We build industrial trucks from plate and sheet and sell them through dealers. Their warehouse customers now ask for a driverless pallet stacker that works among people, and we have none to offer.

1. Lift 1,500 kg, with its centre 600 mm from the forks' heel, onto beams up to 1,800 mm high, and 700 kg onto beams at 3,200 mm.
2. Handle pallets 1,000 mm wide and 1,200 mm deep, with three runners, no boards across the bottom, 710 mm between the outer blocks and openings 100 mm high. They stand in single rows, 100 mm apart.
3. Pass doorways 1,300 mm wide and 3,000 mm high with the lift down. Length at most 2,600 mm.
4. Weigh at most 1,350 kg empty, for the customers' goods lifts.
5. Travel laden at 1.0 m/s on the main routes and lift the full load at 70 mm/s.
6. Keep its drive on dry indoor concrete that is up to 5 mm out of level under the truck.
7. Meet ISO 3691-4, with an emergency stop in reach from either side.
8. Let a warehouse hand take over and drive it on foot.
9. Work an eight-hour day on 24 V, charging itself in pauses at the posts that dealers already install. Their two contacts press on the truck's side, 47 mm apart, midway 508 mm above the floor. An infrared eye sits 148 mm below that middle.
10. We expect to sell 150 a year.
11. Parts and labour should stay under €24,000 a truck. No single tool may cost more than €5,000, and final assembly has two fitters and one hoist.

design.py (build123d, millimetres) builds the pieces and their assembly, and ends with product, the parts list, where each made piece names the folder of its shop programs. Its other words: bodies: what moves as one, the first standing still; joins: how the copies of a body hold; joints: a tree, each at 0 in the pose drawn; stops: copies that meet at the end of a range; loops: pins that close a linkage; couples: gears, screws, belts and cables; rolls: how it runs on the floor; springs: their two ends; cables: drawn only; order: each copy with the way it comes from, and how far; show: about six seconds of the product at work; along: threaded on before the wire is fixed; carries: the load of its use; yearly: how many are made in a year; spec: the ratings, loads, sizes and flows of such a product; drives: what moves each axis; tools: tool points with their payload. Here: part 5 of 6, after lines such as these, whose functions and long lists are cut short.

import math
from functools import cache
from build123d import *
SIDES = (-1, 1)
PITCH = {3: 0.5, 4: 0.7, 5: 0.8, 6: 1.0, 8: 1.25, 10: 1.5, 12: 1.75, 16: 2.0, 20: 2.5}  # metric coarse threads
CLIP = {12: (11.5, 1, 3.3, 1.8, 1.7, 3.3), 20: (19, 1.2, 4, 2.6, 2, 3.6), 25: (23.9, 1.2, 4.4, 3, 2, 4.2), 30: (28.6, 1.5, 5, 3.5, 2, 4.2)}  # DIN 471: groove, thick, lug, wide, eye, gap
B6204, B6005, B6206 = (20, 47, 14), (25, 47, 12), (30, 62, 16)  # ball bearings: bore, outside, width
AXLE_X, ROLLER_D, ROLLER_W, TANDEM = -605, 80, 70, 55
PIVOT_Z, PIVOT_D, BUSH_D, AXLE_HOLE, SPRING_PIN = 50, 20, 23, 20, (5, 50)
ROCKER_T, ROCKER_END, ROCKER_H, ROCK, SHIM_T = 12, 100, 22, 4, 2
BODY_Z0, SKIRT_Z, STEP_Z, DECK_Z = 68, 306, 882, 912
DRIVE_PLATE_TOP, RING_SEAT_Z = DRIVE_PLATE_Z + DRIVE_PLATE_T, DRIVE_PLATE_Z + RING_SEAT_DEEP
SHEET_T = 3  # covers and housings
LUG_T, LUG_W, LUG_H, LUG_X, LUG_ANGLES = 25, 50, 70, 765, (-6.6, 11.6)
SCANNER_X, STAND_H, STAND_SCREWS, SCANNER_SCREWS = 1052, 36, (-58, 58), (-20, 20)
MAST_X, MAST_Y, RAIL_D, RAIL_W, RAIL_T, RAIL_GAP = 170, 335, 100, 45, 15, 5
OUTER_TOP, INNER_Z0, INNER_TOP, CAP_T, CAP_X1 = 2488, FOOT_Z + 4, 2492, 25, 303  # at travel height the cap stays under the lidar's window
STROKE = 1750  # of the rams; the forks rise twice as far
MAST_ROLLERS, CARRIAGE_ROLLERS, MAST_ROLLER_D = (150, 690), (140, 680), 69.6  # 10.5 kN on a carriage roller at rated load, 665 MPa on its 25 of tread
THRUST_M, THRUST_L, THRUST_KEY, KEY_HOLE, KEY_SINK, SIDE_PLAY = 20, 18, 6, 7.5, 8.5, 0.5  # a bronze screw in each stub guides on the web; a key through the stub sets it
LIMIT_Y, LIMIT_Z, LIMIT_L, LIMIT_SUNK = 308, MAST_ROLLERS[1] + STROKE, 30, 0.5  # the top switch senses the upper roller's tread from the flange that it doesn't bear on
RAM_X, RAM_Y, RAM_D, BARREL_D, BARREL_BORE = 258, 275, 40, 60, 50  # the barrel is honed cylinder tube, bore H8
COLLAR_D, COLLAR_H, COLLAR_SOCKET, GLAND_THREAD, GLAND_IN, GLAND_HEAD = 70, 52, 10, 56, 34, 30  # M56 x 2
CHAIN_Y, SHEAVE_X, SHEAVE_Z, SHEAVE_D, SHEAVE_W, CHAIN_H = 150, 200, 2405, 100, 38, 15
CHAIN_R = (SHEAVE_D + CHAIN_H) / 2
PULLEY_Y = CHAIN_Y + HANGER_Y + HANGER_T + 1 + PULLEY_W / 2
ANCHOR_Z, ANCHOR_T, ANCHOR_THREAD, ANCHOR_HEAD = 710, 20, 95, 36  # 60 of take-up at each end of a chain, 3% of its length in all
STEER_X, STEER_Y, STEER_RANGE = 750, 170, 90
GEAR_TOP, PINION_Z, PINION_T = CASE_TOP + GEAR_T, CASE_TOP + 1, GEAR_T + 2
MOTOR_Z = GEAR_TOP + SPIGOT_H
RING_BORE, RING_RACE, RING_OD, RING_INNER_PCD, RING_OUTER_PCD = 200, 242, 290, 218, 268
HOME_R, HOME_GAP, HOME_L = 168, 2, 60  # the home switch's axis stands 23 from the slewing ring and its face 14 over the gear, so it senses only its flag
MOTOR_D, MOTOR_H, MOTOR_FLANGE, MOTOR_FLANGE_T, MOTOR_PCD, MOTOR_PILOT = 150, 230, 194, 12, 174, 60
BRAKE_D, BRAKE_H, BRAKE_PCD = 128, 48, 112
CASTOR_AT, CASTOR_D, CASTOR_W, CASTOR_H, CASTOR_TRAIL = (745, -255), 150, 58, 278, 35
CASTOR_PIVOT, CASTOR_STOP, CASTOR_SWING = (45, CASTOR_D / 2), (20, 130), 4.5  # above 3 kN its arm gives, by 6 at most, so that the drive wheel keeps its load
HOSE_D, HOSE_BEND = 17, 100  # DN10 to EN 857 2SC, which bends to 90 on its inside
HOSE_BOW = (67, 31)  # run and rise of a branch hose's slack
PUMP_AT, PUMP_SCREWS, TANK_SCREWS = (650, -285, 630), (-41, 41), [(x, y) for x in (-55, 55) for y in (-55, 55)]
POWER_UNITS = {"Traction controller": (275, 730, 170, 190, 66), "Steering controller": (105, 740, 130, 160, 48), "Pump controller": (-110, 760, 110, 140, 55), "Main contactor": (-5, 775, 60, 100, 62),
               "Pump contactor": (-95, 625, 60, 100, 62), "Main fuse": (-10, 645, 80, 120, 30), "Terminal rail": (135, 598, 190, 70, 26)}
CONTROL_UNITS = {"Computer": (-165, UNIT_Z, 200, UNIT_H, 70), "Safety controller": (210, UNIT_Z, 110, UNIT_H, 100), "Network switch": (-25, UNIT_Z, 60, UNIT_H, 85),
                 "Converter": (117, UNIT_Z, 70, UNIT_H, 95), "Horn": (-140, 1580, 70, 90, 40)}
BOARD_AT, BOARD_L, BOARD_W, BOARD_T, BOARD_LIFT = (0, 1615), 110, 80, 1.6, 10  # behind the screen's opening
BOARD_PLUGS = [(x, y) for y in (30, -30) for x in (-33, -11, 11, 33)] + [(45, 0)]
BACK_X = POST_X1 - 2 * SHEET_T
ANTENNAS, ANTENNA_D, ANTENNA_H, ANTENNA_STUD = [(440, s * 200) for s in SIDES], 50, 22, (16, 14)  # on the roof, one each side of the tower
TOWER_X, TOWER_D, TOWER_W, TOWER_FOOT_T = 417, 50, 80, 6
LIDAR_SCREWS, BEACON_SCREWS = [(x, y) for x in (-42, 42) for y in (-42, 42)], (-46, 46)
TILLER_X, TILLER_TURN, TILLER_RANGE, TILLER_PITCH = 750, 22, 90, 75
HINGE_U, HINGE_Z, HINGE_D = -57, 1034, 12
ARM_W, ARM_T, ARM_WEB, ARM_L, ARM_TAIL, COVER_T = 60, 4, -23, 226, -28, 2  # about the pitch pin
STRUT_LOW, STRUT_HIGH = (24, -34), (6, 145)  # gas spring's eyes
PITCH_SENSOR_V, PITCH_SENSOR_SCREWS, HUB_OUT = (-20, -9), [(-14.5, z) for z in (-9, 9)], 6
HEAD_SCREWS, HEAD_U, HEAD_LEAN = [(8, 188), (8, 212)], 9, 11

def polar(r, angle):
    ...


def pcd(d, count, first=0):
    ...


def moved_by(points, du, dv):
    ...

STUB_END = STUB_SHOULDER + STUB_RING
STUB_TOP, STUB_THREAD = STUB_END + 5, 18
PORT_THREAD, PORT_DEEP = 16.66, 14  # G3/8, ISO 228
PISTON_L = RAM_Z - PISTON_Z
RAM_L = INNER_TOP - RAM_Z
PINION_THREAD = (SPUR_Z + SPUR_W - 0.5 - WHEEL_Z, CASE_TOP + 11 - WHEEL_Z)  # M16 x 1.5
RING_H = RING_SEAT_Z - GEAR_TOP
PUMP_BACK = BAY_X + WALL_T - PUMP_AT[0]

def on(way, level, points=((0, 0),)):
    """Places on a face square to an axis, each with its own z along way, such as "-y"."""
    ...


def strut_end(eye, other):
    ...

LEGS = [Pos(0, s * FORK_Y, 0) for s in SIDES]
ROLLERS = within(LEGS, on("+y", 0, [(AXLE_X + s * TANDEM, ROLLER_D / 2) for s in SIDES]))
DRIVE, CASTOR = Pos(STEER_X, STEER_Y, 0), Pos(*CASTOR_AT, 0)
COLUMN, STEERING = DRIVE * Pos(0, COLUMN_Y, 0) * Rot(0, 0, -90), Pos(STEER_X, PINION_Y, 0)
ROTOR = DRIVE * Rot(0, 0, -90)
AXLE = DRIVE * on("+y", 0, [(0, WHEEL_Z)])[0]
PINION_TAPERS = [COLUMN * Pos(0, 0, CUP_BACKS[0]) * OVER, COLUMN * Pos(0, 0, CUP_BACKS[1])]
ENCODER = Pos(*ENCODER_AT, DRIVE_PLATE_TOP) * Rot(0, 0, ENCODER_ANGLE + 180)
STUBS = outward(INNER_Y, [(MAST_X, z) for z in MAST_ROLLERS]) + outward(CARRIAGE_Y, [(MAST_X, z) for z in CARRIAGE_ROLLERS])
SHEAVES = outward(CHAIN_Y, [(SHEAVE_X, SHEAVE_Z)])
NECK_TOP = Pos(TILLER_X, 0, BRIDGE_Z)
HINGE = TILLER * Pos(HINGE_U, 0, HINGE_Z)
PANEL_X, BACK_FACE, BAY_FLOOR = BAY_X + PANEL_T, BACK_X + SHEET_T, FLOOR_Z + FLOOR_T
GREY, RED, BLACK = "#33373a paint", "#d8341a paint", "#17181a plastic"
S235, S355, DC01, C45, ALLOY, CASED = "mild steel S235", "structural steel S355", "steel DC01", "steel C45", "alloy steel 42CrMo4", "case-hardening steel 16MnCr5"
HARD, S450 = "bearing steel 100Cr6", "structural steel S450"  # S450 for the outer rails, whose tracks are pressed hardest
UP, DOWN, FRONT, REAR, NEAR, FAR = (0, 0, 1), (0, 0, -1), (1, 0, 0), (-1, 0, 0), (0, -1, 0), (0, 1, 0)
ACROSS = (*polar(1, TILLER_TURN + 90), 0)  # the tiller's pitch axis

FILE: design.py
def made(material, finish, *names):
    return {name: {"folder": name.lower().replace(" ", "_"), "material": material, "finish": finish} for name in names}


def standard(size, *names):
    return {name: {"bought": size} for name in names}


def bought(what, parts, material="mild steel S235", threads=None):
    """A unit as sold; parts gives each piece's finish and grams."""
    return {name: {"bought": what, "material": material, "finish": finish, "grams": grams, **({"threads": threads[name]} if threads and name in threads else {})}
            for name, (finish, grams) in parts.items()}


def circlips(d, grams, *names):
    return {name: {"bought": f"circlip DIN 471 {d} x {CLIP[d][1]}", "material": "spring steel", "finish": "blackened steel", "grams": grams, "flexible": True} for name in names}


def thread(d, start, end, male=False, pitch=None):
    return {"male": male, "d": d, "pitch": pitch or PITCH[d], "from": list(start), "to": list(end)}


def z_threads(d, z0, z1, centres=((0, 0),), **kind):
    return [thread(d, (*c, z0), (*c, z1), **kind) for c in centres]


def hub_thread(shaft):
    return [thread(3, (shaft / 2, 0, -HUB_OUT / 2), (shaft / 2 + 3, 0, -HUB_OUT / 2))]


def panel_device(what, name, finish, grams):
    return bought(what, {name: (finish, grams), name + " nut": (BLACK, 3)}, "PC",
                  {name: z_threads(22, -16, 0, male=True, pitch=1.5), name + " nut": z_threads(22, 0, 6, pitch=1.5)})


def barrel_sensor(what, name, length=45):
    return bought(what, {name: ("nickel", 30)}, "brass C360", {name: z_threads(12, 0, length, male=True, pitch=1)})


def n(name, first, last=None):
    """Copies 1 to first, or first to last."""
    return [f"{name}-{k}" for k in (range(first, last + 1) if last else range(1, first + 1))]


def one(*names):
    return [name + "-1" for name in names]


def put(copies, way=None, travel=100, **more):
    return {"put": [copies] if isinstance(copies, str) else copies, **({"from": list(way), "travel": travel} if way else {}), **more}


def group(name, *steps):
    return {"group": name, "steps": list(steps)}


def joined(how, firsts, seconds):
    """Joins copies pair by pair; the shorter list is shared out over the longer."""
    firsts, seconds = ([c] if isinstance(c, str) else c for c in (firsts, seconds))
    count = max(len(firsts), len(seconds))
    return [[firsts[k * len(firsts) // count], seconds[k * len(seconds) // count], how] for k in range(count)]


def hinge(name, base, body, place, axis, **more):
    return {"name": name, "type": "hinge", "on": base, "moves": body, "at": list(place.position), "axis": list(axis), **more}


def against(way):
    return [-v for v in way]


def bearing(name, k):
    return [f"{name} inner-{k}", f"{name} outer-{k}"]


def out_of(k):
    """Stubs 1, 2, 5 and 6 stand on the near side."""
    return NEAR if (k - 1) % 4 < 2 else FAR


BATTERY_SWITCH = "emergency battery disconnect switch 24 V 250 A, 1000 A for 10 s, mushroom head 60, two auxiliary NC contacts"
PIECES = {
    **made(S235, RED, "Body shell", "Battery door"), **made(DC01, RED, "Red cover"),
    **made(S450, GREY, "Near rail", "Far rail"),
    **made(S355, GREY, "Leg bar", "Leg cheek", "Inner rail", "Fork rib", "Carriage back", "Carriage side", "Mast cap", "Barrel", "Cylinder base", "Cylinder collar", "Stub axle",
           "Fork", "Fork gusset", "Mid tie", "Tiller spindle", "Door post"),
    **made(S235, GREY, "Bulkhead", "Mid wall", "Battery floor", "Drive plate", "Drive gusset", "Castor shelf", "Drive ledge", "Tiller bridge", "Bumper lug", "Mast foot", "Pump plate", "Top tie", "Anchor lug",
           "Post bar", "Cylinder stay", "Inner tie", "Sheave hanger", "Fork nose", "Carriage shelf", "Bumper plate", "Bumper hoop", "Tower foot", "Tower", "Lidar stand",
           "Turret", "Tiller yoke", "Tiller arm", "Arm cover", "Low cam", "Edge conduit"),
    **made(DC01, GREY, "Battery lid", "Housing", "Housing floor", "Housing roof", "Housing back", "Sensor box", "Box floor", "Box roof", "Scanner stand", "Hatch"),
    **made(DC01, "#17181a paint", "Deck"), **made(S235, "zinc steel", "Hood tab", "Castor shim", "Home flag"), **made(S355, "zinc steel", "Rocker"),
    **made(C45, "zinc steel", "Yoke pin", "Tiller neck", "Sheave", "Gear cover"), **made(C45, "steel", "Pinion spacer", "Pinion cartridge"), **made("hardened shaft steel", "chrome", "Ram"),
    **made(DC01, "steel", "Cartridge shim"), **made("phosphor bronze", "bronze", "Thrust screw"),
    **made(ALLOY, "blackened steel", "Rocker pin", "Roller axle", "Sheave pin", "Wheel shaft", "Steering gear", "Pitch pin"),
    **made(CASED, "steel", "Motor pinion", "Spur wheel", "Steering pinion"), **made("cast iron", "#17181a paint", "Gear case"), **made("ductile iron", "cast iron", "Piston", "Gland"),
    **made("ABS", BLACK, "Hood"), **made("PC", "clear", "Mast guard"), **made("acetal (POM)", BLACK, "Cable pulley", "Contact block", "Battery slide"), **made("copper", "silver", "Contact bar"),
    **made("aluminium 5052-H32", "aluminium", "Power panel"), **made("FR4", "green plastic", "IO board"),
    "Heel flap": {"folder": "heel_flap", "material": "stainless spring steel 301", "finish": "stainless steel", "flexible": True},

    **standard("ISO4762 M3x8", "Board screw"), **standard("ISO4762 M4x8", "Beacon screw"), **standard("ISO4762 M4x10", "Link screw", "Scanner screw"), **standard("ISO4762 M4x20", "Angle sensor screw"),
    **standard("ISO4762 M5x10", "Control unit screw", "Obstacle camera screw", "Clip screw"), **standard("ISO4762 M5x12", "Power unit screw", "Lidar screw"), **standard("ISO4762 M5x20", "Flag screw"),
    **standard("ISO4762 M6x8", "Bleed screw"), **standard("ISO4762 M6x12", "Box screw"),
    **standard("ISO4762 M6x16", "Stay screw", "Encoder screw", "Camera screw", "Wire screw", "Junction screw", "Tower screw", "Bar screw", "Neck screw", "Cartridge screw", "Steering encoder screw"),
    **standard("ISO4762 M6x20", "Cover screw", "Panel screw"), **standard("ISO10642 M6x20", "Slide screw"),
    **standard("ISO4762 M6x50", "Tee screw"), **standard("ISO4762 M6x60", "Brake screw"), **standard("ISO4762 M6x70", "High strut screw", "Tank screw"), **standard("ISO4762 M6x90", "Low strut screw"),
    **standard("ISO4762 M8x16", "Earth screw", "Lidar stand screw"), **standard("ISO4762 M8x20", "Motor screw", "Pump plate screw"), **standard("ISO4762 M8x30", "Steering motor screw", "Inner ring screw"),
    **standard("ISO4762 M10x30", "Battery screw"), **standard("ISO4762 M10x25", "Castor screw", "Bumper screw", "Wheel screw", "Case screw", "Pump screw"),
    **standard("ISO4762 M10x45", "Outer ring screw"), **standard("ISO4762 M12x25", "Tie screw"), **standard("ISO4762 M12x40", "Foot screw"), **standard("ISO4762 M16x50", "Ram screw"),
    **standard("ISO4762 M16x90", "Mount screw"),
    **standard("ISO7380 M4x10", "Pitch sensor screw"), **standard("ISO7380 M8x10", "Pitch screw"), **standard("ISO7089 M6", "Contact washer"),
    **standard("ISO7380 M5x8", "Flap screw", "Hatch screw"), **standard("ISO7380 M5x10", "Back screw", "Red cover screw"), **standard("ISO7380 M5x12", "Hood screw"), **standard("ISO7380 M6x10", "Stand screw", "Door screw"),
    **standard("ISO7380 M6x12", "Deck screw", "Lid screw"), **standard("ISO7380 M6x16", "Yoke screw", "Guard screw", "Head screw", "Contact screw"), **standard("ISO7380 M8x20", "Post screw"),
    **standard("ISO4035 M12x1", "Sensor nut"), **standard("CLINCH M5", "Small clinch nut", "Hatch clinch nut", "Roof clinch nut"), **standard("CLINCH M6", "Large clinch nut"),
    **standard("ISO7040 M6", "Strut nut"), **standard("ISO4032 M16", "Anchor nut", "Anchor lock nut"), **standard("ISO4035 M16x1.5", "Pinion nut"), **standard("ISO7089 M16", "Pinion washer"),
    **standard("ISO2338 8x24", "Case dowel"), **standard("ISO2338 10x35", "Ring dowel"), **standard("ISO4026 M3x3", "Rotor screw"),
    **standard("STANDOFF M3x10", "Board standoff"), **standard("ORING 134x3", "Cover seal"), **standard("ORING 54x2", "Gland seal"),
    **standard("BEARING 6204", "Roller bearing inner", "Roller bearing outer"), **standard("BEARING 6005", "Neck bearing inner", "Neck bearing outer"),

    **bought("hardened dowel pin ISO 8734 8 m6 x 32", {"Steering stop": ("ground steel", 13)}, HARD), **bought("hardened dowel pin ISO 8734 16 m6 x 50", {"Fixed stop": ("ground steel", 79)}, HARD),
    **bought("hardened dowel pin ISO 8734 10 m6 x 40", {"Turret stop": ("ground steel", 25)}, HARD), **bought("large washer ISO 7093 M6, 18 x 1.6", {"Guard washer": ("zinc steel", 3)}),
    **bought("hardened diamond locating pin, shank 10 m6 x 21, collar 14 x 2.5, head 9.9 x 11.5", {"Diamond pin": ("ground steel", 20)}, HARD),
    **bought("shim ring DIN 988 25 x 35 x 0.5", {"Pinion shim": ("steel", 2)}), **bought("shim ring DIN 988 50 x 62 x 0.5", {"Wheel bearing shim": ("steel", 4)}),
    **bought("bonded seal M6, 6.7 x 11 x 1, nitrile, 400 bar", {"Bleed seal": ("zinc steel", 0.4)}), **bought("flat sealing ring DIN 7603 12 x 16 x 1.5, copper", {"Plug seal": ("copper", 1)}, "copper"),
    **bought("spring-loaded anchor for a 7 mm cable, 40 N, 30 mm of travel, held by one M5 screw", {"Cable clip": ("zinc steel", 70)}),
    **bought("rubber edge trim for 10 mm plate, 1.05 m", {"Edge trim": ("black rubber", 55)}, "rubber EPDM"),
    **bought("nylon cable gland M20 x 1.5 with its locknut, for cables of 7 to 13 mm", {"Cable gland": (BLACK, 13), "Cable gland nut": (BLACK, 2)}, "PA6",
             {"Cable gland": z_threads(20, -9, 0, male=True, pitch=1.5), "Cable gland nut": z_threads(20, 0, 6, pitch=1.5)}),
    **bought("spring pin ISO 8752 5 x 50", {"Spring pin": ("blackened steel", 5)}, "spring steel"),
    **circlips(12, 0.5, "Motor circlip"), **circlips(20, 1.3, "Steering circlip", "Brake circlip"), **circlips(25, 1.8, "Spindle circlip"), **circlips(30, 3.2, "Wheel shaft circlip", "Roller circlip", "Sheave circlip"),
    **bought("parallel key DIN 6885 A 4 x 4 x 16", {"Motor key": ("steel", 2)}, C45), **bought("parallel key DIN 6885 A 6 x 6 x 22", {"Steering key": ("steel", 6)}, C45),
    **bought("parallel key DIN 6885 A 6 x 6 x 25", {"Spur key": ("steel", 7)}, C45), **bought("parallel key DIN 6885 A 8 x 7 x 50", {"Crown key": ("steel", 21)}, C45),
    **bought("parallel key DIN 6885 A 6 x 6 x 16", {"Brake key": ("steel", 4)}, C45), **bought("copper spacer sleeve 6.2 x 9 x 6", {"Bar sleeve": ("copper", 2)}, "copper"),
    **bought("support washer DIN 988 20 x 28 x 2", {"Roller shim": ("steel", 5)}), **bought("shim washer DIN 988 30 x 42 x 1.5", {"Sheave shim": ("steel", 8)}),
    **bought("spacer sleeve 6.2 x 10 x 28", {"Low sleeve": ("zinc steel", 11)}), **bought("spacer sleeve 6.2 x 10 x 22.5", {"High sleeve": ("zinc steel", 9)}),
    **bought("spacer sleeve 6.2 x 9 x 6", {"Contact sleeve": ("zinc steel", 1.5)}), **bought("spacer sleeve 6.2 x 10 x 4", {"Guard sleeve": ("zinc steel", 1.5)}),
    **bought("spacer sleeve 20.2 x 26 x 42", {"Roller spacer": ("steel", 69)}), **bought("spacer sleeve 10.5 x 16 x 10", {"Slide sleeve": ("zinc steel", 9)}),
    **bought("spacer sleeve 17 x 32 x 45", {"Mount sleeve": ("zinc steel", 204)}),
    **bought("wrapped PTFE bush 20 x 23 x 12", {"Rocker bush": ("bronze", 9)}, "phosphor bronze"), **bought("flanged PTFE bush 12 x 14 x 7", {"Arm bush": ("bronze", 3)}, "phosphor bronze"),

    **bought("sealed ball bearing 6206-2RS, 30 x 62 x 16", {"Sheave bearing inner": ("steel", 65), "Sheave bearing outer": ("steel", 135)}, HARD),
    **bought("taper roller bearing 30206, 30 x 62 x 17.25", {"Wheel bearing cup": ("ground steel", 76), "Wheel bearing cone": ("ground steel", 154)}, HARD),
    **bought("taper roller bearing 32005, 25 x 47 x 15", {"Pinion bearing outer": ("ground steel", 36), "Pinion bearing inner": ("ground steel", 74)}, HARD),
    **bought("mast roller bearing 30 x 69.6 x 28, full complement, 45 kN static", {"Mast roller inner": ("steel", 95), "Mast roller": ("steel", 465)}, HARD),
    **bought("sealed four-point ball slewing ring bearing 200 x 290 x 30, bore H8, two dowel holes", {"Slewing ring inner": ("steel", 3200), "Slewing ring outer": ("steel", 3900)}, ALLOY,
             {"Slewing ring outer": z_threads(10, 2, RING_H, pcd(RING_OUTER_PCD, 8, 22.5))}),
    **bought("shaft seal 35 x 52 x 7, NBR", {"Shaft seal": ("black rubber", 14)}, "rubber NBR"), **bought("shaft seal 32 x 50 x 7, NBR, two lips", {"Pinion seal": ("black rubber", 13)}, "rubber NBR"),
    **bought("polyurethane rod seal U-cup 40 x 48 x 7, 400 bar", {"Rod seal": ("blue rubber", 5)}, "TPU"), **bought("polyurethane rod wiper 40 x 48 x 4", {"Wiper": ("blue rubber", 3)}, "TPU"),
    **bought("screw plug DIN 908 M12 x 1.5", {"Oil plug": ("zinc steel", 11)}, threads={"Oil plug": z_threads(12, -12, 0, male=True, pitch=1.5)}),
    **bought("breather plug M12 x 1.5 with splash baffle", {"Vent plug": ("brass", 22)}, "brass C360", {"Vent plug": z_threads(12, -12, 0, male=True, pitch=1.5)}),
    "Guide band": {"bought": "split guide band 47 x 50 x 15, bronze-filled PTFE", "material": "PTFE", "finish": "#6b4a2a plastic", "grams": 10, "flexible": True},
    **bought("hose-burst valve fitting G3/8, 250 bar", {"Burst valve": ("zinc steel", 65)}, threads={"Burst valve": z_threads(PORT_THREAD, -12, 0, male=True, pitch=1.337)}),
    **bought("hydraulic tee block with three hose nipples, 250 bar", {"Oil tee": ("zinc steel", 560)}),
    **bought("leaf chain anchor M16 for BL534", {"Chain anchor": ("blackened steel", 365)}, ALLOY, {"Chain anchor": z_threads(16, -45, ANCHOR_THREAD, male=True)}),
    **bought("polyurethane load roller 80 x 70 on a steel hub, seats for 6204, 700 kg", {"Load roller": ("#3a2a1a plastic", 950)}),
    **bought("polyurethane drive wheel 230 x 70 on an iron hub, five holes, 1200 kg", {"Drive wheel": ("#c8862a plastic", 7200)}, "cast iron"),
    **bought("spring-loaded swivel castor 150 x 58, polyurethane, 900 kg, preloaded to 3 kN, 200 N/mm, 6 mm to its stop",
             {"Castor plate": ("zinc steel", 1100), "Castor fork": ("zinc steel", 3200), "Castor arm": ("zinc steel", 1700), "Castor spring": ("black paint", 580), "Castor wheel": ("#c8862a plastic", 2900)}),
    **bought("lapped spiral bevel gearbox set, 7 and 37 teeth, module 3.5, case-hardened", {"Bevel pinion": ("steel", 480), "Crown wheel": ("steel", 1750)}, CASED,
             {"Bevel pinion": z_threads(16, *PINION_THREAD, male=True, pitch=1.5)}),
    **bought("AC traction motor 24 V 1.5 kW, 2750 rpm, 5.2 N m, with two-channel encoder", {"Traction stator": ("aluminium", 13500), "Traction rotor": ("steel", 6200)}, "aluminium A380",
             {"Traction stator": z_threads(6, MOTOR_H - 14, MOTOR_H, pcd(BRAKE_PCD, 3, 60))}),
    **bought("spring-applied brake 16 N m, 24 V 30 W, bore 20, 128 x 48", {"Brake body": ("zinc steel", 2350), "Brake disc": ("black plastic", 255)}),
    **bought("steering motor 24 V 0.4 kW, 3000 rpm, with encoder and planetary gearbox 40:1", {"Steering motor": ("black paint", 6200), "Steering output": ("steel", 500)}),
    **bought("absolute multi-turn encoder 24 V, two channels, with a pinion of 18 teeth, module 3", {"Steering encoder": ("aluminium", 420), "Encoder pinion": ("steel", 240)}, "stainless steel 304"),
    **bought("hydraulic power pack 24 V 3 kW, 6 l/min, 160 bar, 8 l tank filled from the top, relief and check valves, 18 W proportional lowering valve, two-channel pressure sensor",
             {"Power pack": ("aluminium", 15000), "Oil tank": ("#e8e4d0 plastic", 8200)}, "aluminium 6061-T6",
             {"Power pack": [thread(10, (PUMP_BACK, y, 0), (PUMP_BACK + 20, y, 0)) for y in PUMP_SCREWS], "Oil tank": z_threads(6, -44, -30, TANK_SCREWS)}),
    **bought("lithium iron phosphate traction battery 24 V 210 Ah in a steel case, with protection, thermistors, fuses of 400 A and 125 A, charge contactor and two differently keyed plugs DIN 43589, 160 A and 320 A",
             {"Battery": ("#2a2d30 paint", 80000), "Charge plug": (BLACK, 380), "Battery plug": (BLACK, 550)}),  # cells 34 kg, case of 4 mm steel 38, electrics 8
    **bought("AC traction controller 24 V 250 A, CAN, with safe torque off and brake output", {"Traction controller": (BLACK, 2100)}, "aluminium A380"),
    **bought("steering controller 24 V 70 A, CAN, with safe torque off", {"Steering controller": (BLACK, 1100)}, "aluminium A380"),
    **bought("DC pump controller 24 V 250 A, CAN, with ramps and safe torque off", {"Pump controller": (BLACK, 1000)}, "aluminium A380"),
    **bought("contactor 24 V 250 A, coil 12 W, with mirror contact", {"Main contactor": (BLACK, 450), "Pump contactor": (BLACK, 450)}, "PBT-GF30 V0"),
    **bought("fuse holder with 250 A, 200 A, 40 A and 15 A fuses", {"Main fuse": ("#c9c4b4 plastic", 220)}, "PBT-GF30 V0"),
    **bought("terminal block with 20 keyed plugs, 24 V 20 A", {"Terminal rail": ("grey plastic", 300)}, "PA6 V0"),
    **bought("fanless navigation computer 24 V 40 W, with CAN and a WLAN radio with two RP-SMA sockets", {"Computer": ("aluminium", 1700)}, "aluminium 6063-T6"),
    **bought("WLAN puck antenna 2.4 and 5 GHz, stud M16 x 1.5 with its nut, coaxial lead with RP-SMA plug", {"Antenna": (BLACK, 60), "Antenna nut": ("nickel", 12)}, "PC",
             {"Antenna": z_threads(ANTENNA_STUD[0], -ANTENNA_STUD[1], 0, male=True, pitch=1.5), "Antenna nut": z_threads(ANTENNA_STUD[0], 0, 6, pitch=1.5)}),
    **bought("two-channel safety controller 24 V 6 W, with CAN, and encoder inputs for safe speed and direction", {"Safety controller": ("yellow plastic", 450)}, "PC V0"),
    **bought("PoE network switch 24 V 4 W, 8 ports, passes 60 W to them (IEEE 802.3at)", {"Network switch": ("grey paint", 450)}, "aluminium 6063-T6"),
    **bought("isolated DC converter 24 V to 24 V 240 W, with a remote-on input", {"Converter": ("aluminium", 760)}, "aluminium 6063-T6"), **bought("horn 24 V 5 W", {"Horn": (BLACK, 120)}, "ABS V0"),
    **bought("7 inch touch screen 24 V 7 W with clamp frame", {"Screen": (BLACK, 520), "Screen glass": ("#e6f2ff plastic", 70), "Screen clamp": ("zinc steel", 90)}, "PC-ABS V0"),
    **bought("360 degree navigation lidar 24 V 10 W", {"Lidar": ("#3f86c8 paint", 650), "Lidar window": (BLACK, 150)}, "aluminium A380", {"Lidar": z_threads(5, 0, 10, LIDAR_SCREWS)}),
    **bought("safety laser scanner 24 V 4 W, 270 degrees, two channels", {"Scanner": ("#2f5fa8 paint", 190), "Scanner window": ("#1c0d0d plastic", 60)}, "aluminium A380",
             {"Scanner": z_threads(4, 0, 8, [(x, 0) for x in SCANNER_SCREWS])}),
    **bought("green LED beacon 24 V 3 W", {"Beacon": (BLACK, 60), "Beacon dome": ("#18a048 plastic", 70)}, "PC"),
    **bought("3D obstacle camera, PoE 10 W", {"Obstacle camera": (GREY, 900)}, "aluminium A380"), **bought("3D pallet camera, PoE 6 W", {"Pallet camera": (BLACK, 350)}, "aluminium A380"),
    **bought("M12 junction box, 4 ports", {"Junction box": (BLACK, 110)}, "PBT-GF30"), **bought("draw-wire encoder 24 V, 4 m, CAN", {"Height encoder": ("aluminium", 550)}, "aluminium A380"),
    **bought("infrared data link 24 V 1 W", {"Charger link": ("#d8d4c6 plastic", 45)}, "ABS"),
    **bought("hollow-shaft angle sensor 24 V, two channels, bore 25", {"Angle sensor": (BLACK, 50), "Angle sensor rotor": ("stainless steel", 20)}, "PBT-GF30",
             {"Angle sensor rotor": hub_thread(B6005[0])}),
    **bought("hollow-shaft angle sensor 24 V, two channels, bore 12", {"Pitch sensor": ("aluminium", 20), "Pitch sensor rotor": ("stainless steel", 6)}, "aluminium 6061-T6",
             {"Pitch sensor": [thread(4, (ARM_WEB + ARM_T, *p), (ARM_WEB + ARM_T + 8, *p)) for p in PITCH_SENSOR_SCREWS], "Pitch sensor rotor": hub_thread(HINGE_D)}),
    **bought("rubber safety edge 28 x 36, self-adhesive, 8.2 kOhm", {"Safety edge": ("#2b2d2d rubber", 950)}, "rubber EPDM"),
    **bought("gas spring with eyes 6/15, stroke 60, length 185, 250 N", {"Gas spring tube": ("black paint", 55), "Gas spring rod": ("chrome", 22)}),
    **bought("tiller head 24 V with throttle, lift buttons, horn and belly switch, CAN", {"Tiller head": ("#202224 plastic", 1150), "Belly switch": ("#a0241c plastic", 40), "Throttle": ("#a0241c plastic", 30)}, "PA6-GF30",
             {"Tiller head": [thread(6, (u, s * 12, z), (u, s * (ARM_W / 2 - ARM_T), z)) for u, z in HEAD_SCREWS for s in SIDES]}),
    **bought("open grommet for a 40 mm hole in 3 mm sheet", {"Trunk grommet": ("black rubber", 6)}, "rubber EPDM"), **bought("open grommet for a 20 mm hole in 3 mm sheet", {"Grommet": ("black rubber", 2)}, "rubber EPDM"),
    **bought("open grommet for a 25 mm hole in 3 mm sheet", {"Box grommet": ("black rubber", 4)}, "rubber EPDM"), **bought("yellow legend plate 60 for a stop button", {"Stop plate": ("yellow plastic", 3)}, "PC"),
    **panel_device("mushroom emergency stop switch 22 mm, head 40, two NC contacts", "Stop button", "red plastic", 60),
    **panel_device(BATTERY_SWITCH, "Deck stop", "red plastic", 80), **bought(BATTERY_SWITCH, {"Battery switch": (BLACK, 430)}, "PBT-GF30 V0", {"Battery switch": z_threads(22, -16, -SHEET_T - 6, pitch=1.5)}),
    **panel_device("green LED signal lamp 22 mm 24 V", "Green lamp", "#58f090 plastic", 25), **panel_device("key selector switch 22 mm: off, manual, automatic", "Key switch", BLACK, 70),
    **barrel_sensor("long inductive switch M12 x 1, 24 V, 4 mm range", "Home switch", HOME_L), **barrel_sensor("short inductive switch M12 x 1, 24 V, 4 mm range", "Limit switch", LIMIT_L),
    **barrel_sensor("inductive safety switch M12 x 1, 24 V, 4 mm range, two channels", "Low switch"),
    **barrel_sensor("inductive switch M12 x 1, 24 V, 4 mm range", "Heel switch"), **barrel_sensor("photoelectric sensor M12 x 1, 24 V, 300 mm range, two opposed outputs", "Tip sensor"),
}
PIECES["Gland"]["threads"] = z_threads(GLAND_THREAD, -GLAND_IN, -14, male=True, pitch=2)
PIECES["Cylinder collar"]["threads"] = z_threads(GLAND_THREAD, COLLAR_SOCKET, COLLAR_H - 10, pitch=2)
PIECES["Piston"]["threads"] = z_threads(20, PISTON_L + 6, PISTON_L + 28, male=True)
PIECES["Ram"]["threads"] = z_threads(20, 0, 34) + z_threads(16, RAM_L - 30, RAM_L)
PIECES["Stub axle"]["threads"] = z_threads(THRUST_M, STUB_TOP - STUB_THREAD, STUB_TOP)
PIECES["Thrust screw"]["threads"] = z_threads(THRUST_M, -THRUST_L, 0, male=True)

BODIES = {
    "frame": one("Body shell"),
    "inner mast": [*n("Inner rail", 2), *n("Inner tie", 3), "Mast cap-1", "Low cam-1", *n("Sheave hanger", 4), *n("Stub axle", 4), *n("Thrust screw", 4), *n("Mast roller inner", 4), *n("Roller circlip", 4), *n("Sheave pin", 2),
                   *n("Sheave bearing inner", 4), *n("Sheave shim", 4), *n("Sheave circlip", 2), *n("Ram", 2), *n("Piston", 2), *n("Guide band", 2), *n("Ram screw", 2)],
    "carriage": [*n("Fork", 2), *n("Fork nose", 2), *n("Fork rib", 4), *n("Carriage side", 2), *n("Fork gusset", 4), *one("Carriage back", "Carriage shelf", "Pallet camera", "Junction box", "Wire screw"),
                 *n("Stub axle", 5, 8), *n("Thrust screw", 5, 8), *n("Mast roller inner", 5, 8), *n("Roller circlip", 5, 8), *n("Heel flap", 2), *n("Flap screw", 4), *n("Heel switch", 2), *n("Tip sensor", 2), *n("Sensor nut", 4, 7),
                 *n("Camera screw", 2), *n("Junction screw", 2), *n("Cable clip", 2), *n("Clip screw", 2), *n("Chain anchor", 3, 4), *n("Anchor nut", 3, 4), *n("Anchor lock nut", 3, 4)],
    **{f"mast roller {k}": [f"Mast roller-{k}"] for k in range(1, 9)},
    **{f"sheave {k}": [f"Sheave-{k}", *n("Sheave bearing outer", 2 * k - 1, 2 * k)] for k in (1, 2)},
    **{f"pulley {k}": [f"Cable pulley-{k}"] for k in (1, 2)},
    **{f"rocker {k}": [c for name, each in (("Rocker", 2), ("Rocker bush", 2), ("Roller axle", 2), ("Roller spacer", 2), ("Roller bearing inner", 4), ("Roller shim", 4)) for c in n(name, each * (k - 1) + 1, each * k)]
       + n("Spring pin", 4 * k + 1, 4 * k + 4) for k in (1, 2)},
    **{f"load roller {k}": [f"Load roller-{k}", *n("Roller bearing outer", 2 * k - 1, 2 * k)] for k in range(1, 5)},
    "castor fork": one("Castor fork", "Castor spring"), "castor arm": one("Castor arm"), "castor wheel": one("Castor wheel"),
    "drive unit": [*one("Gear case", "Gear cover", "Cover seal", "Oil plug", "Plug seal", "Shaft seal", "Steering gear", "Slewing ring inner", "Traction stator", "Brake body"), *n("Cover screw", 6),
                   *one("Vent plug", "Pinion cartridge", "Pinion seal", "Cartridge shim", "Home flag", "Flag screw"), *n("Steering stop", 2), "Plug seal-4", *n("Cartridge screw", 4),
                   *n("Wheel bearing cup", 2), *n("Wheel bearing shim", 2), *n("Pinion bearing outer", 2), *n("Case dowel", 2), *n("Case screw", 6), *n("Inner ring screw", 6), *n("Motor screw", 4), *n("Brake screw", 3)],
    "drive wheel": [*one("Wheel shaft", "Crown wheel", "Crown key", "Wheel shaft circlip", "Drive wheel"), *n("Wheel bearing cone", 2), *n("Wheel screw", 5)],
    "pinion shaft": [*one("Bevel pinion", "Pinion spacer", "Pinion shim", "Spur wheel", "Spur key", "Pinion washer", "Pinion nut"), *n("Pinion bearing inner", 2)],
    "traction rotor": one("Traction rotor", "Motor pinion", "Motor key", "Motor circlip", "Brake disc", "Brake key", "Brake circlip"),
    "steering pinion": one("Steering output", "Steering pinion", "Steering key", "Steering circlip"), "encoder pinion": one("Encoder pinion"),
    "turret": [*one("Tiller spindle", "Spindle circlip", "Turret", "Turret stop", "Low strut screw", "Strut nut", "Angle sensor rotor", "Pitch sensor rotor"), *n("Neck bearing inner", 2), *n("Tiller yoke", 2),
               *n("Yoke pin", 2), *n("Yoke screw", 4), *n("Pitch pin", 2), *n("Pitch screw", 4), *n("Low sleeve", 2), *n("Rotor screw", 2)],
    "tiller": [*one("Tiller arm", "Arm cover", "High strut screw", "Tiller head", "Belly switch", "Pitch sensor"), "Strut nut-2", *n("Arm bush", 2), *n("High sleeve", 2), *n("Throttle", 2), *n("Head screw", 4),
               *n("Pitch sensor screw", 2)],
    "strut tube": one("Gas spring tube"), "strut rod": one("Gas spring rod"),
}

# The pistons' studs, the thrust screws, the pinion's nut and all screws of the drive unit, mast and tiller are set with thread-locking compound.
# The gear case holds 0.25 l of oil, up to the wheel shaft; the wheel bearings and the crown wheel dip in it. Above the pinion's seal both pinion bearings
# and the spur stage are packed with grease, under a lid set in liquid gasket. Oil, grease and compounds aren't drawn
JOINS = [
    # MAG fillet welds
    *joined("weld", n("Leg cheek", 4), n("Leg bar", 2)), *joined("weld", n("Leg bar", 2), "Mid wall-1"), *joined("weld", n("Leg bar", 2), "Bulkhead-1"),
    *joined("weld", "Battery floor-1", one("Bulkhead", "Mid wall")), *joined("weld", "Mid wall-1", one("Castor shelf", "Drive ledge", "Drive gusset", "Tiller bridge")),
    *joined("weld", "Castor shelf-1", "Drive gusset-1"),
    *joined("weld", "Body shell-1", one("Bulkhead", "Mid wall", "Castor shelf", "Drive ledge", "Tiller bridge") + n("Bumper lug", 4)), *joined("weld", "Bumper plate-1", one("Bumper hoop", "Edge conduit")),
    *joined("weld", "Door post-1", one("Bulkhead", "Battery floor", "Body shell")), *joined("weld", "Inner tie-2", "Low cam-1"),
    *joined("weld", "Near rail-1", one("Mast foot", "Mid tie", "Top tie") + n("Post bar", 2)), *joined("weld", "Far rail-1", one("Mast foot", "Mid tie", "Top tie") + n("Post bar", 3, 4)),
    *joined("weld", "Mid tie-1", n("Anchor lug", 2)), *[j for part in ("Cylinder base", "Cylinder collar", "Cylinder stay") for j in joined("weld", n("Barrel", 2), n(part, 2))],
    *[j for rail in n("Inner rail", 2) for j in joined("weld", rail, n("Inner tie", 3) + ["Mast cap-1"])], *joined("weld", "Mast cap-1", n("Sheave hanger", 4)),
    *joined("weld", n("Stub axle", 8), n("Inner rail", 2) + n("Carriage side", 2)),
    *[j for part in (n("Fork nose", 2), n("Fork rib", 4), n("Carriage side", 2), n("Fork gusset", 4), "Carriage back-1") for j in joined("weld", n("Fork", 2), part)],
    *joined("weld", "Carriage back-1", n("Carriage side", 2) + n("Fork gusset", 4) + ["Carriage shelf-1"]), *joined("weld", "Carriage shelf-1", n("Carriage side", 2)),
    *joined("weld", "Housing-1", one("Housing floor", "Housing roof")), *joined("weld", "Tower-1", one("Tower foot", "Box floor")), *joined("weld", "Sensor box-1", one("Box floor", "Box roof")),
    *joined("weld", "Turret-1", ["Tiller spindle-1", *n("Tiller yoke", 2)]), *joined("weld", "Tiller arm-1", "Arm cover-1"),
    # Press fits
    *joined("press", n("Rocker bush", 4), n("Rocker", 4)), *joined("press", n("Spring pin", 5, 12), n("Rocker", 4)),
    *joined("press", n("Roller bearing outer", 8), n("Load roller", 4)), *joined("press", n("Spring pin", 4), n("Leg cheek", 4)),
    *joined("press", n("Wheel bearing cup", 2), one("Gear case", "Gear cover")), *joined("press", n("Wheel bearing cone", 2), "Wheel shaft-1"), *joined("press", one("Shaft seal", "Pinion seal"), one("Gear case", "Pinion cartridge")),
    *joined("press", n("Pinion bearing inner", 2), "Bevel pinion-1"), *joined("press", n("Case dowel", 2), "Gear case-1"), *joined("press", one("Ring dowel", "Diamond pin"), "Drive plate-1"),
    *joined("press", n("Steering stop", 2), "Steering gear-1"), *joined("press", n("Fixed stop", 2), "Drive plate-1"), *joined("press", "Turret stop-1", "Turret-1"),
    *joined("press", n("Sheave bearing outer", 4), n("Sheave", 2)), *joined("press", n("Mast roller inner", 8), n("Stub axle", 8)),
    *joined("press", n("Neck bearing outer", 2), "Tiller neck-1"), *joined("press", n("Neck bearing inner", 2), "Tiller spindle-1"), *joined("press", n("Pinion bearing outer", 2), "Pinion cartridge-1"),
    *joined("press", n("Arm bush", 2), "Tiller arm-1"), *joined("press", n("Pitch pin", 2), "Tiller yoke-2"),
    *joined("press", n("Roof clinch nut", 3), "Housing roof-1"), *joined("press", n("Board standoff", 4) + n("Small clinch nut", 7, 18), "Housing back-1"),
    *joined("press", n("Small clinch nut", 6), one("Housing floor", "Housing roof")), *joined("press", n("Small clinch nut", 19, 20), "Box roof-1"),
    *joined("press", n("Large clinch nut", 8), one("Housing", "Housing roof")), *joined("press", n("Hatch clinch nut", 4), "Housing floor-1"),
    # Grommets, and the O-ring and guide bands that are stretched into their grooves
    *joined("snap", ["Trunk grommet-1", *n("Grommet", 6)], "Housing back-1"), *joined("snap", "Box grommet-1", "Box roof-1"), *joined("snap", "Cover seal-1", "Gear cover-1"),
    *joined("snap", "Edge trim-1", "Mid wall-1"), *joined("snap", n("Guide band", 2), n("Piston", 2)),
    # Polyurethane adhesive
    *joined("glue", n("Hood tab", 6), "Hood-1"), *joined("glue", "Safety edge-1", "Bumper hoop-1"),
    # Medium thread locker, which a key breaks for resetting
    *joined("glue", n("Thrust screw", 8), n("Stub axle", 8)),
]

STRUT_WAY = strut_end(STRUT_HIGH, STRUT_LOW) * Pos(1, 0, 0)
JOINTS = [
    {"name": "lift", "type": "slide", "on": "frame", "moves": "inner mast", "at": [MAST_X, 0, INNER_Z0], "axis": UP, "range": [0, STROKE]},
    {"name": "forks", "type": "slide", "on": "inner mast", "moves": "carriage", "at": [MAST_X, 0, CARRIAGE_ROLLERS[0]], "axis": UP, "range": [0, STROKE]},
    # The controller ends the steering's range; the stop pins meet only beyond it
    hinge("steering", "frame", "drive unit", DRIVE * Pos(0, 0, GEAR_TOP), UP, range=[-STEER_RANGE, STEER_RANGE]),
    hinge("traction", "drive unit", "drive wheel", AXLE, FAR),
    hinge("pinion shaft", "drive unit", "pinion shaft", PINION_TAPERS[0], UP),
    hinge("traction rotor", "drive unit", "traction rotor", ROTOR * Pos(0, 0, MOTOR_Z), UP),
    hinge("steering pinion", "frame", "steering pinion", STEERING * Pos(0, 0, DRIVE_PLATE_TOP), UP),
    hinge("encoder pinion", "frame", "encoder pinion", ENCODER, UP),
    hinge("tiller turn", "frame", "turret", NECK_TOP, UP, range=[-TILLER_RANGE - TILLER_TURN, TILLER_RANGE - TILLER_TURN], holds_by="hand"),
    hinge("tiller pitch", "turret", "tiller", HINGE, ACROSS, range=[0, TILLER_PITCH], holds_by="hand"),  # let go, the gas spring raises it to its stop
    hinge("strut swing", "tiller", "strut tube", strut_end(STRUT_HIGH, STRUT_LOW), ACROSS),
    {"name": "strut stroke", "type": "slide", "on": "strut tube", "moves": "strut rod", "at": list(STRUT_WAY.position),
     "axis": list(STRUT_WAY.position - strut_end(STRUT_HIGH, STRUT_LOW).position), "range": [-55, 5]},
    hinge("castor swivel", "frame", "castor fork", CASTOR * Pos(0, 0, CASTOR_H - 20), UP),
    hinge("castor arm", "castor fork", "castor arm", CASTOR * on("+y", 0, [CASTOR_PIVOT])[0], FAR, range=[0, CASTOR_SWING]),
    hinge("castor wheel", "castor arm", "castor wheel", CASTOR * Pos(-CASTOR_TRAIL, 0, CASTOR_D / 2), FAR),
    *[hinge(f"rocker {k}", "frame", f"rocker {k}", leg * Pos(AXLE_X, 0, PIVOT_Z), FAR, range=[-ROCK, ROCK]) for k, leg in enumerate(LEGS, 1)],
    *[hinge(f"load roller {k}", f"rocker {(k + 1) // 2}", f"load roller {k}", at, FAR) for k, at in enumerate(ROLLERS, 1)],
    *[hinge(f"mast roller {k}", "inner mast" if k < 5 else "carriage", f"mast roller {k}", at * Pos(0, 0, STUB_END), FAR) for k, at in enumerate(STUBS, 1)],
    *[hinge(f"{wheel} {k}", "inner mast", f"{wheel} {k}", at * Pos(0, 0, z), FAR) for wheel, z in (("sheave", 0), ("pulley", PULLEY_Y - CHAIN_Y)) for k, at in enumerate(SHEAVES, 1)],
]


def rocker_steps(k):
    near, far, rollers = 2 * k - 1, 2 * k, (2 * k - 1, 2 * k)
    pins = lambda rocker: put(n("Spring pin", 2 * rocker + 3, 2 * rocker + 4), UP, 60)
    return [*[group(f"roller {r}", put(f"Load roller-{r}"), put(bearing("Roller bearing", 2 * r - 1), NEAR, 30), put(f"Roller spacer-{r}", FAR, 70), put(bearing("Roller bearing", 2 * r), FAR, 30)) for r in rollers],
            group(f"far rocker {k}", put(f"Rocker-{far}"), put(f"Rocker bush-{far}", FAR, 20)),
            group(f"tandem {k}", put(f"Rocker-{near}"), put(f"Rocker bush-{near}", NEAR, 20), put(n("Roller axle", *rollers), NEAR, 110), pins(near),
                  *[put(what, FAR) for r in rollers for what in (f"Roller shim-{2 * r - 1}", f"@roller {r}", f"Roller shim-{2 * r}")], put(f"@far rocker {k}", FAR, 30), pins(far)),
            put(f"@tandem {k}", UP), put(f"Rocker pin-{k}", (NEAR, FAR)[k - 1], 150), put(n("Spring pin", 2 * k - 1, 2 * k), UP, 60)]


def cylinder_steps(k):
    inward = (FAR, NEAR)[k - 1]
    return [group(f"gland {k}", put(f"Gland-{k}"), put(f"Rod seal-{k}", UP, 40), put(f"Wiper-{k}", UP, 20), put(f"Gland seal-{k}", DOWN, 40)),
            group(f"ram {k}", put(f"Ram-{k}"), put(f"Piston-{k}", DOWN, 40), put(f"Guide band-{k}", DOWN, 30)),
            group(f"cylinder {k}", put(f"Barrel-{k}"), put(f"Cylinder base-{k}", DOWN, 20), put(f"Cylinder collar-{k}", UP, 20), put(f"Cylinder stay-{k}", REAR, 30),
                  put(f"@ram {k}", UP, 2000), put(f"@gland {k}", UP, 500)),
            put(f"@cylinder {k}", UP, 2500), put(f"Burst valve-{k}", inward, 30), put(f"Bleed seal-{k}", against(inward), 10), put(f"Bleed screw-{k}", against(inward), 20),
            put(f"Plug seal-{k + 1}", against(inward), 10), put(f"Oil plug-{k + 1}", against(inward), 20)]


def roller_steps(first):
    return [step for k in range(first, first + 4)
            for step in (put([f"Mast roller inner-{k}", f"Mast roller-{k}"], out_of(k), 40), put(f"Roller circlip-{k}", out_of(k), 20), put(f"Thrust screw-{k}", out_of(k), 25))]


def sheave_steps(k):
    out = (NEAR, FAR)[k - 1]
    return [group(f"sheave {k}", put(f"Sheave-{k}"), put(bearing("Sheave bearing", 2 * k - 1), against(out), 30), put(bearing("Sheave bearing", 2 * k), out, 30)),
            put(f"@sheave {k}", FRONT, 150), put(n("Sheave shim", 2 * k - 1, 2 * k), FRONT, 100), put(f"Cable pulley-{k}", FRONT, 150), put(f"Sheave pin-{k}", against(out), 110), put(f"Sheave circlip-{k}", out, 10)]


def anchor_steps(first):
    return [group(f"anchor {k}", put(f"Chain anchor-{k}"), put(f"Anchor lock nut-{k}", DOWN, 90)) for k in (first, first + 1)] + \
           [put(f"@anchor {k}", UP, 80) for k in (first, first + 1)] + [put(n("Anchor nut", first, first + 1), DOWN, 50)]


def panel_steps(name, k, way):
    return [put(f"{name}-{k}", way, 60), put(f"{name} nut-{k}", against(way), 45)]


OVER_MOTORS, OUT_OF_BAY = [[0, 0, 330], [400, 0, 0]], [[70, 0, 0], [0, 0, 150]]
ORDER = [
    # Chassis
    put(n("Leg bar", 2)), put(n("Leg cheek", 4), UP), put("Mid wall-1", FRONT), put("Bulkhead-1", UP), put("Battery floor-1", UP, 900), put("Door post-1", UP),
    put("Drive gusset-1", FRONT), put(one("Castor shelf", "Drive ledge"), FRONT),
    put("Body shell-1", FRONT, 700), put(n("Bumper lug", 4), DOWN), put("Tiller bridge-1", UP), put("Earth screw-1", (*polar(1, LUG_ANGLES[0]), 0), 40),
    # Running gear
    *rocker_steps(1), *rocker_steps(2), put("Castor shim-2", DOWN, 300), put("Castor shim-1", DOWN, 300),
    put(one("Castor plate", "Castor fork", "Castor arm", "Castor spring", "Castor wheel"), DOWN, 300), put(n("Castor screw", 4), DOWN, 300),
    # Drive unit
    group("drive plate", put("Drive plate-1"), put(n("Fixed stop", 2) + one("Ring dowel"), UP, 50), put("Diamond pin-1", DOWN, 50)),
    put(n("Mount sleeve", 3), UP, 50), put("@drive plate", path=[[0, 0, 40], [400, 0, 0]]), put(n("Mount screw", 3), path=OVER_MOTORS),
    group("cartridge", put("Pinion cartridge-1"), put("Pinion bearing outer-1", DOWN, 20), put("Pinion bearing outer-2", UP, 20)),
    group("pinion shaft", put("Bevel pinion-1"), put("Pinion seal-1", UP, 130), put("Pinion bearing inner-1", UP, 130), put("Pinion spacer-1", UP, 110), put("@cartridge", UP, 120), put("Pinion shim-1", UP, 70),
          put("Pinion bearing inner-2", UP, 70), put("Spur key-1", NEAR, 15)),
    group("gear cover", put("Gear cover-1"), put("Cover seal-1", FAR, 20), put("Wheel bearing shim-2", FAR, 30), put("Wheel bearing cup-2", FAR, 30)),
    group("traction motor", put(one("Traction stator", "Traction rotor")), put("Motor key-1", NEAR, 15), put("Motor pinion-1", DOWN, 40), put("Motor circlip-1", DOWN, 15),
          put("Brake key-1", NEAR, 15), put(one("Brake body", "Brake disc"), UP, 40), put("Brake circlip-1", UP, 40), put(n("Brake screw", 3), UP, 70)),
    group("drive unit", put("Gear case-1"), put(n("Case dowel", 2), UP, 30), put("Wheel bearing shim-1", NEAR), put("Wheel bearing cup-1", NEAR), put("Shaft seal-1", FAR, 20),
          put("Cartridge shim-1", UP, 50), put("@pinion shaft", UP, 160), put(n("Cartridge screw", 4), UP, 60), put("Spur wheel-1", UP, 50), put("Pinion washer-1", UP, 20), put("Pinion nut-1", UP, 20), put("Wheel shaft-1", FAR, 120),
          put("Wheel bearing cone-1", NEAR), put("Crown key-1", path=[[10, 0, 0], [0, -80, 0]]), put("Crown wheel-1", NEAR, 90), put("Wheel bearing cone-2", NEAR, 40), put("Wheel shaft circlip-1", NEAR, 15),
          put("@gear cover", NEAR, 40), put(n("Cover screw", 6), NEAR, 30), put(["Plug seal-1", "Plug seal-4"], NEAR, 10), put(one("Oil plug", "Vent plug"), NEAR, 20),
          put("Steering gear-1", UP, 40), put(n("Case screw", 6), UP, 40), put(n("Steering stop", 2), UP, 40), put("Home flag-1", UP, 20), put("Flag screw-1", UP, 30),
          put(one("Slewing ring inner", "Slewing ring outer"), UP, 50), put(n("Inner ring screw", 6), UP, 50), put("@traction motor", UP, 120), put(n("Motor screw", 4), UP, 40),
          put("Drive wheel-1", FAR, 80), put(n("Wheel screw", 5), FAR, 60)),
    put("@drive unit", DOWN, 620), put(n("Outer ring screw", 8), path=OVER_MOTORS),
    put(one("Steering encoder", "Encoder pinion"), path=OVER_MOTORS), put(n("Steering encoder screw", 2), path=OVER_MOTORS),
    group("power panel", put("Power panel-1"), put(one(*POWER_UNITS), FRONT, 30), put(n("Power unit screw", 20), FRONT, 20)),
    put("@power panel", path=[[0, 0, 48], [450, 0, 0]]), put(n("Panel screw", 4), FRONT, 450), put("Edge trim-1", REAR, 30),
    group("steering motor", put(one("Steering motor", "Steering output")), put("Steering key-1", FRONT, 15), put("Steering pinion-1", DOWN, 40), put("Steering circlip-1", DOWN, 15)),
    put("@steering motor", path=[[0, 0, 100], [300, 0, 0]]), put(n("Steering motor screw", 4), path=OVER_MOTORS), put("Home switch-1", UP, 60), put("Sensor nut-1", UP, 60),
    # Mast
    group("carriage", put(n("Fork", 2)), put(n("Fork rib", 4), DOWN), put(n("Fork nose", 2), DOWN), put("Carriage back-1", UP), put(n("Carriage side", 2), UP, 600), put("Carriage shelf-1", FRONT, 250),
          put(n("Fork gusset", 4), FRONT), put(n("Stub axle", 5, 6), NEAR, 30), put(n("Stub axle", 7, 8), FAR, 30), *roller_steps(5), put(n("Tip sensor", 2), REAR, 70), put(n("Heel switch", 2), FRONT, 50),
          put(n("Sensor nut", 4, 5), FRONT, 40), put(n("Sensor nut", 6, 7), path=[[60, 0, 0], [0, 0, -80]]),
          put(n("Heel flap", 2), REAR, 30), put(n("Flap screw", 4), REAR, 20), put("Pallet camera-1", DOWN, 60), put(n("Camera screw", 2) + ["Wire screw-1"], DOWN, 25), put("Junction box-1", UP, 60),
          put(n("Junction screw", 2), UP, 25), *[put(f"{name}-{k}", way, 20) for k, way in ((1, FAR), (2, NEAR)) for name in ("Cable clip", "Clip screw")], *anchor_steps(3)),
    group("inner mast", put(n("Inner rail", 2)), put(n("Inner tie", 3), FRONT), put("Low cam-1", FRONT), put("Mast cap-1", UP), put(n("Sheave hanger", 4), REAR, 200), put(n("Stub axle", 2), NEAR, 30), put(n("Stub axle", 3, 4), FAR, 30),
          *roller_steps(1), *sheave_steps(1), *sheave_steps(2), put("@carriage", DOWN, 740)),
    group("mast", put("Mast foot-1"), put(one("Near rail", "Far rail"), UP), put(one("Mid tie", "Top tie"), FRONT), put(n("Anchor lug", 2), UP), put(n("Post bar", 2), NEAR), put(n("Post bar", 3, 4), FAR),
          *anchor_steps(1), *cylinder_steps(1), *cylinder_steps(2), put(n("Stay screw", 4), FRONT, 30), put("Oil tee-1", UP), put(n("Tee screw", 2), UP, 60), put("Height encoder-1", UP), put(n("Encoder screw", 2), UP, 30),
          put("@inner mast", UP, 2500), put(n("Ram screw", 2), UP, 60), put("Limit switch-1", FRONT, 40), put("Sensor nut-2", FRONT, 50)),
    put("@mast", UP, 900), put(n("Foot screw", 4), path=[[0, 0, 900], [800, 0, 0]]), put(n("Tie screw", 8), FRONT, 30), put("Low switch-1", path=OUT_OF_BAY), put("Sensor nut-3", path=OUT_OF_BAY),
    # Power
    group("power pack", put(one("Power pack", "Oil tank")), put(n("Tank screw", 4), UP, 300), put("Pump plate-1", REAR, 30), put(n("Pump screw", 2), REAR, 35)),
    put("@power pack", FRONT, 400), put(n("Pump plate screw", 4), FRONT, 400),
    group("contacts", put("Contact block-1"), put(n("Bar sleeve", 4) + n("Contact sleeve", 4), NEAR, 20), put(n("Contact bar", 2), NEAR, 20), put(n("Contact washer", 4), FAR, 10), put(n("Bar screw", 4), FAR, 25)),
    put("@contacts", NEAR, 30), put(n("Contact washer", 5, 8), NEAR, 15), put(n("Contact screw", 4), NEAR, 25),
    put("Charger link-1", NEAR, 20), put(n("Link screw", 2), NEAR, 20),
    # Bumper
    group("scanner", put("Scanner stand-1"), put(one("Scanner", "Scanner window"), UP, 30), put(n("Scanner screw", 2), DOWN, 20)),
    group("bumper", put("Bumper plate-1"), put("Bumper hoop-1", FRONT), put("Edge conduit-1", DOWN, 20), put("Safety edge-1", FRONT), put("@scanner", UP, 30), put(n("Stand screw", 2), UP, 20)),
    put("@bumper", DOWN, 60), put(n("Bumper screw", 4), DOWN, 30),
    # Deck and tiller
    group("deck", put("Deck-1"), *panel_steps("Deck stop", 1, UP), put("Battery switch-1", DOWN, 40)), put("@deck", UP), put(n("Deck screw", 4), UP, 20),
    group("neck", put("Tiller neck-1"), put(bearing("Neck bearing", 1), DOWN, 30), put(bearing("Neck bearing", 2), UP, 30)), put("@neck", DOWN, 60), put(n("Neck screw", 4), path=[[0, 0, -100], [300, 0, 0]]),
    group("arm", put("Tiller arm-1"), put("Arm cover-1", (*polar(1, TILLER_TURN), 0), 30), put("Arm bush-1", against(ACROSS), 15), put("Arm bush-2", ACROSS, 15),
          put(one("Gas spring tube", "Gas spring rod"), DOWN, 200), put(n("High sleeve", 2), UP, 120), put("High strut screw-1", against(ACROSS), 80), put("Strut nut-2", ACROSS, 20),
          put([*one("Tiller head", "Belly switch"), *n("Throttle", 2)], UP, 70), put(n("Head screw", 2), against(ACROSS), 20), put(n("Head screw", 3, 4), ACROSS, 20),
          put(one("Pitch sensor", "Pitch sensor rotor"), DOWN, 60), put("Rotor screw-2", DOWN, 40), put(n("Pitch sensor screw", 2), (*polar(-1, TILLER_TURN), 0), 20)),
    group("tiller", put("Turret-1"), put("Tiller spindle-1", DOWN, 40), put(n("Tiller yoke", 2), UP, 30), put("Turret stop-1", DOWN, 30), put("@arm", UP, 130), put(n("Yoke pin", 2), (*polar(-1, TILLER_TURN), 0), 220),
          put(n("Pitch pin", 2), ACROSS, 90), put(n("Yoke screw", 2) + n("Pitch screw", 2), against(ACROSS), 25), put(n("Yoke screw", 3, 4) + n("Pitch screw", 3, 4), ACROSS, 25),
          put(n("Low sleeve", 2), (*polar(1, TILLER_TURN), 0), 120), put("Low strut screw-1", against(ACROSS), 100),
          put("Strut nut-1", ACROSS, 20)),
    put("@tiller", UP, 120), put("Spindle circlip-1", DOWN, 30), put(one("Angle sensor", "Angle sensor rotor"), DOWN, 30), put(n("Angle sensor screw", 2), DOWN, 30), put("Rotor screw-1", FRONT, 15),
    # Control housing and tower
    group("electronics", put("Housing back-1"), put(n("Board standoff", 4) + n("Small clinch nut", 7, 18), REAR, 20), put(["Trunk grommet-1", *n("Grommet", 6)], REAR, 20),
          put(n("Cable gland", 2), REAR, 20), put(n("Cable gland nut", 2), FRONT, 20), put("IO board-1", FRONT, 20), put(n("Board screw", 4), FRONT, 15), put("Horn-1", FRONT, 30),
          put(n("Control unit screw", 11, 12), FRONT, 20)),
    group("box roof", put("Box roof-1"), put(n("Small clinch nut", 19, 20), DOWN, 10), put("Box grommet-1", UP, 20)),
    group("housing floor", put("Housing floor-1"), put(n("Small clinch nut", 3), FRONT, 10), put(n("Hatch clinch nut", 4), UP, 10)),
    group("housing roof", put("Housing roof-1"), put(n("Small clinch nut", 4, 6), FRONT, 10), put(n("Large clinch nut", 5, 8) + n("Roof clinch nut", 3), DOWN, 40)),
    group("tower", put("Tower-1"), put("Tower foot-1", DOWN), put("Box floor-1", UP), put("Sensor box-1", FRONT, 200), put("@box roof", UP), *panel_steps("Green lamp", 3, DOWN)),
    group("housing", put("Housing-1"), put(n("Large clinch nut", 4), REAR, 130), put("@housing floor", REAR, 400), put("@housing roof", UP),
          put(one("Screen", "Screen glass"), FRONT, 60), put("Screen clamp-1", REAR, 50), put("@electronics", REAR, 300), put(n("Back screw", 6), REAR, 20),
          put("Stop plate-1", NEAR, 10), put("Stop plate-2", FAR, 10), *panel_steps("Stop button", 1, NEAR), *panel_steps("Stop button", 2, FAR), *panel_steps("Green lamp", 1, NEAR),
          *panel_steps("Green lamp", 2, FAR), *panel_steps("Key switch", 1, NEAR), *panel_steps("Antenna", 1, UP), *panel_steps("Antenna", 2, UP), put("@tower", UP, 30), put(n("Tower screw", 4), UP, 25),
          put("Mast guard-1", FRONT, 30), put(n("Guard sleeve", 4), FRONT, 20), put(n("Guard washer", 4), FRONT, 20), put(n("Guard screw", 4), FRONT, 25)),
    put("@housing", path=[[0, 0, 30], [110, 0, 0]]), put(n("Post screw", 4), NEAR, 30), put(n("Post screw", 5, 8), FAR, 30), put(n("Box screw", 2), FRONT, 20),
    # The units go in, and come out for service, through the opening behind the red cover
    put(one("Computer", "Safety controller", "Network switch", "Converter"), FRONT, 240), put(n("Control unit screw", 10), FRONT, 240), put("Red cover-1", FRONT, 160), put(n("Red cover screw", 3), UP, 20),
    put("Hatch-1", DOWN, 30), put(n("Hatch screw", 4), DOWN, 20),
    group("lidar", put("Lidar stand-1"), put(one("Lidar", "Lidar window"), UP, 30), put(n("Lidar screw", 4), DOWN, 20), put(one("Beacon", "Beacon dome"), DOWN, 30), put(n("Beacon screw", 2), DOWN, 20)),
    put("@lidar", FRONT), put(n("Lidar stand screw", 4), FRONT, 30), put("Obstacle camera-1", FRONT, 150), put(n("Obstacle camera screw", 2), UP, 20),
    # The battery slides in on its runners through the far side; then the covers
    put(n("Battery slide", 2), FAR, 820), put(n("Slide screw", 4), UP, 30), put(n("Slide sleeve", 4), UP, 30), put("Battery-1", FAR, 800),

    *[put(n("Battery screw", 4)[k::2], path=[[0, 0, DECK_Z - BAY_FLOOR + 30], [0, 200 * s, 0]]) for k, s in enumerate(SIDES)],
    put(one("Charge plug", "Battery plug"), path=[[0, -35, 0], [0, 0, 170]]), put("Battery door-1", FAR, 30), put(n("Door screw", 6), FAR, 20),
    put("Battery lid-1", path=[[0, 0, 31], [35, 0, 0], [0, 0, 10], [0, -900, 0]]), put(n("Lid screw", 3), UP, 20),
    group("hood", put("Hood-1"), put(n("Hood tab", 6), REAR, 60)), put("@hood", FRONT, 300), put(n("Hood screw", 3), NEAR, 20), put(n("Hood screw", 4, 6), FAR, 20),
]


def lead(d, finish, *path):
    """A cable through corners, each rounded to 3.2 diameters or to a radius of its own. A name changes the body that carries it."""
    body, corners = "frame", []
    for item in path:
        if isinstance(item, str):
            body = item
        else:
            item = tuple(item)
            corners.append((body, Vector(*item[:3]), item[3] if len(item) > 3 else 3.2 * d))
    ways = [(b[1] - a[1]).normalized() for a, b in zip(corners, corners[1:])]
    through = []
    for (body, here, r), before, after in zip(corners, ways[:1] + ways, ways + ways[-1:]):
        reach = r * math.tan(math.radians(before.get_angle(after)) / 2)
        for point, way in ((here - before * reach, before), (here + after * reach, after)):
            if not through or math.dist(point, through[-1][1]) > 0.5:
                through.append([body, [round(v, 2) for v in point], [round(v, 4) for v in way]])
    return {"d": d, "finish": finish, "through": through}


def hose(*path):
    return lead(HOSE_D, HOSE, *[(*corner, HOSE_BEND) for corner in path])


def branch_hose(side):
    """From the tee to a cylinder, bowed upward so that it can shorten under pressure."""
    tee, valve = 38, RAM_Y - BARREL_D / 2 - 27
    middle, (run, rise) = (tee + valve) / 2, HOSE_BOW
    return hose(*[(RAM_X, side * y, PORT_LEVEL + z) for y, z in ((tee, 0), (middle - run, 0), (middle, rise), (middle + run, 0), (valve, 0))])


def socket(name, across, x=None):
    """A place on a unit's terminal strip, or at x in front of it."""
    face, (y, z, _, h, deep) = (PANEL_X, POWER_UNITS[name]) if name in POWER_UNITS else (BACK_FACE, CONTROL_UNITS[name])
    return x or face + deep + 8, y + across, z + 33 - h / 2


def into(name, across, x):
    return socket(name, across, x), socket(name, across)


def jumper(d, finish, start, end, x):
    return lead(d, finish, *into(*start, x)[::-1], *into(*end, x))


def over_wall(d, finish, start, name, across, x, z=867):
    """From above the battery through the mid wall's slot, and down to a unit."""
    y = socket(name, across)[1]
    return lead(d, finish, *start, (*start[-1][:2], z), (530, y, z), (x, y, z), *into(name, across, x))


def to_rail(d, start, across):
    """Along the mid wall, under the power panel, and up to the terminal rail."""
    x, y, _ = socket("Terminal rail", across, 632)
    return lead(d, SIGNAL, *start, (x, start[-1][1], start[-1][2]), (x, y, start[-1][2]), *into("Terminal rail", across, x))


def to_board(d, start, k, x=350):
    """Onto the IO board's k-th plug."""
    y, z = moved_by(BOARD_PLUGS, *BOARD_AT)[k]
    return lead(d, SIGNAL, *start, (x, y, z), (BACK_X + BOARD_LIFT + BOARD_T, y, z))


def down_tower(start, dx, dy, z=1800):
    return *start, (TOWER_X + dx, dy, start[-1][2]), (TOWER_X + dx, dy, z)


def over_sheave(y, z):
    """From z on the fixed side, over a sheave, to the carriage's side."""
    top = SHEAVE_Z + CHAIN_R
    return (SHEAVE_X + CHAIN_R, y, z), "inner mast", (SHEAVE_X + CHAIN_R, y, top, CHAIN_R), (SHEAVE_X - CHAIN_R, y, top, CHAIN_R), "carriage"
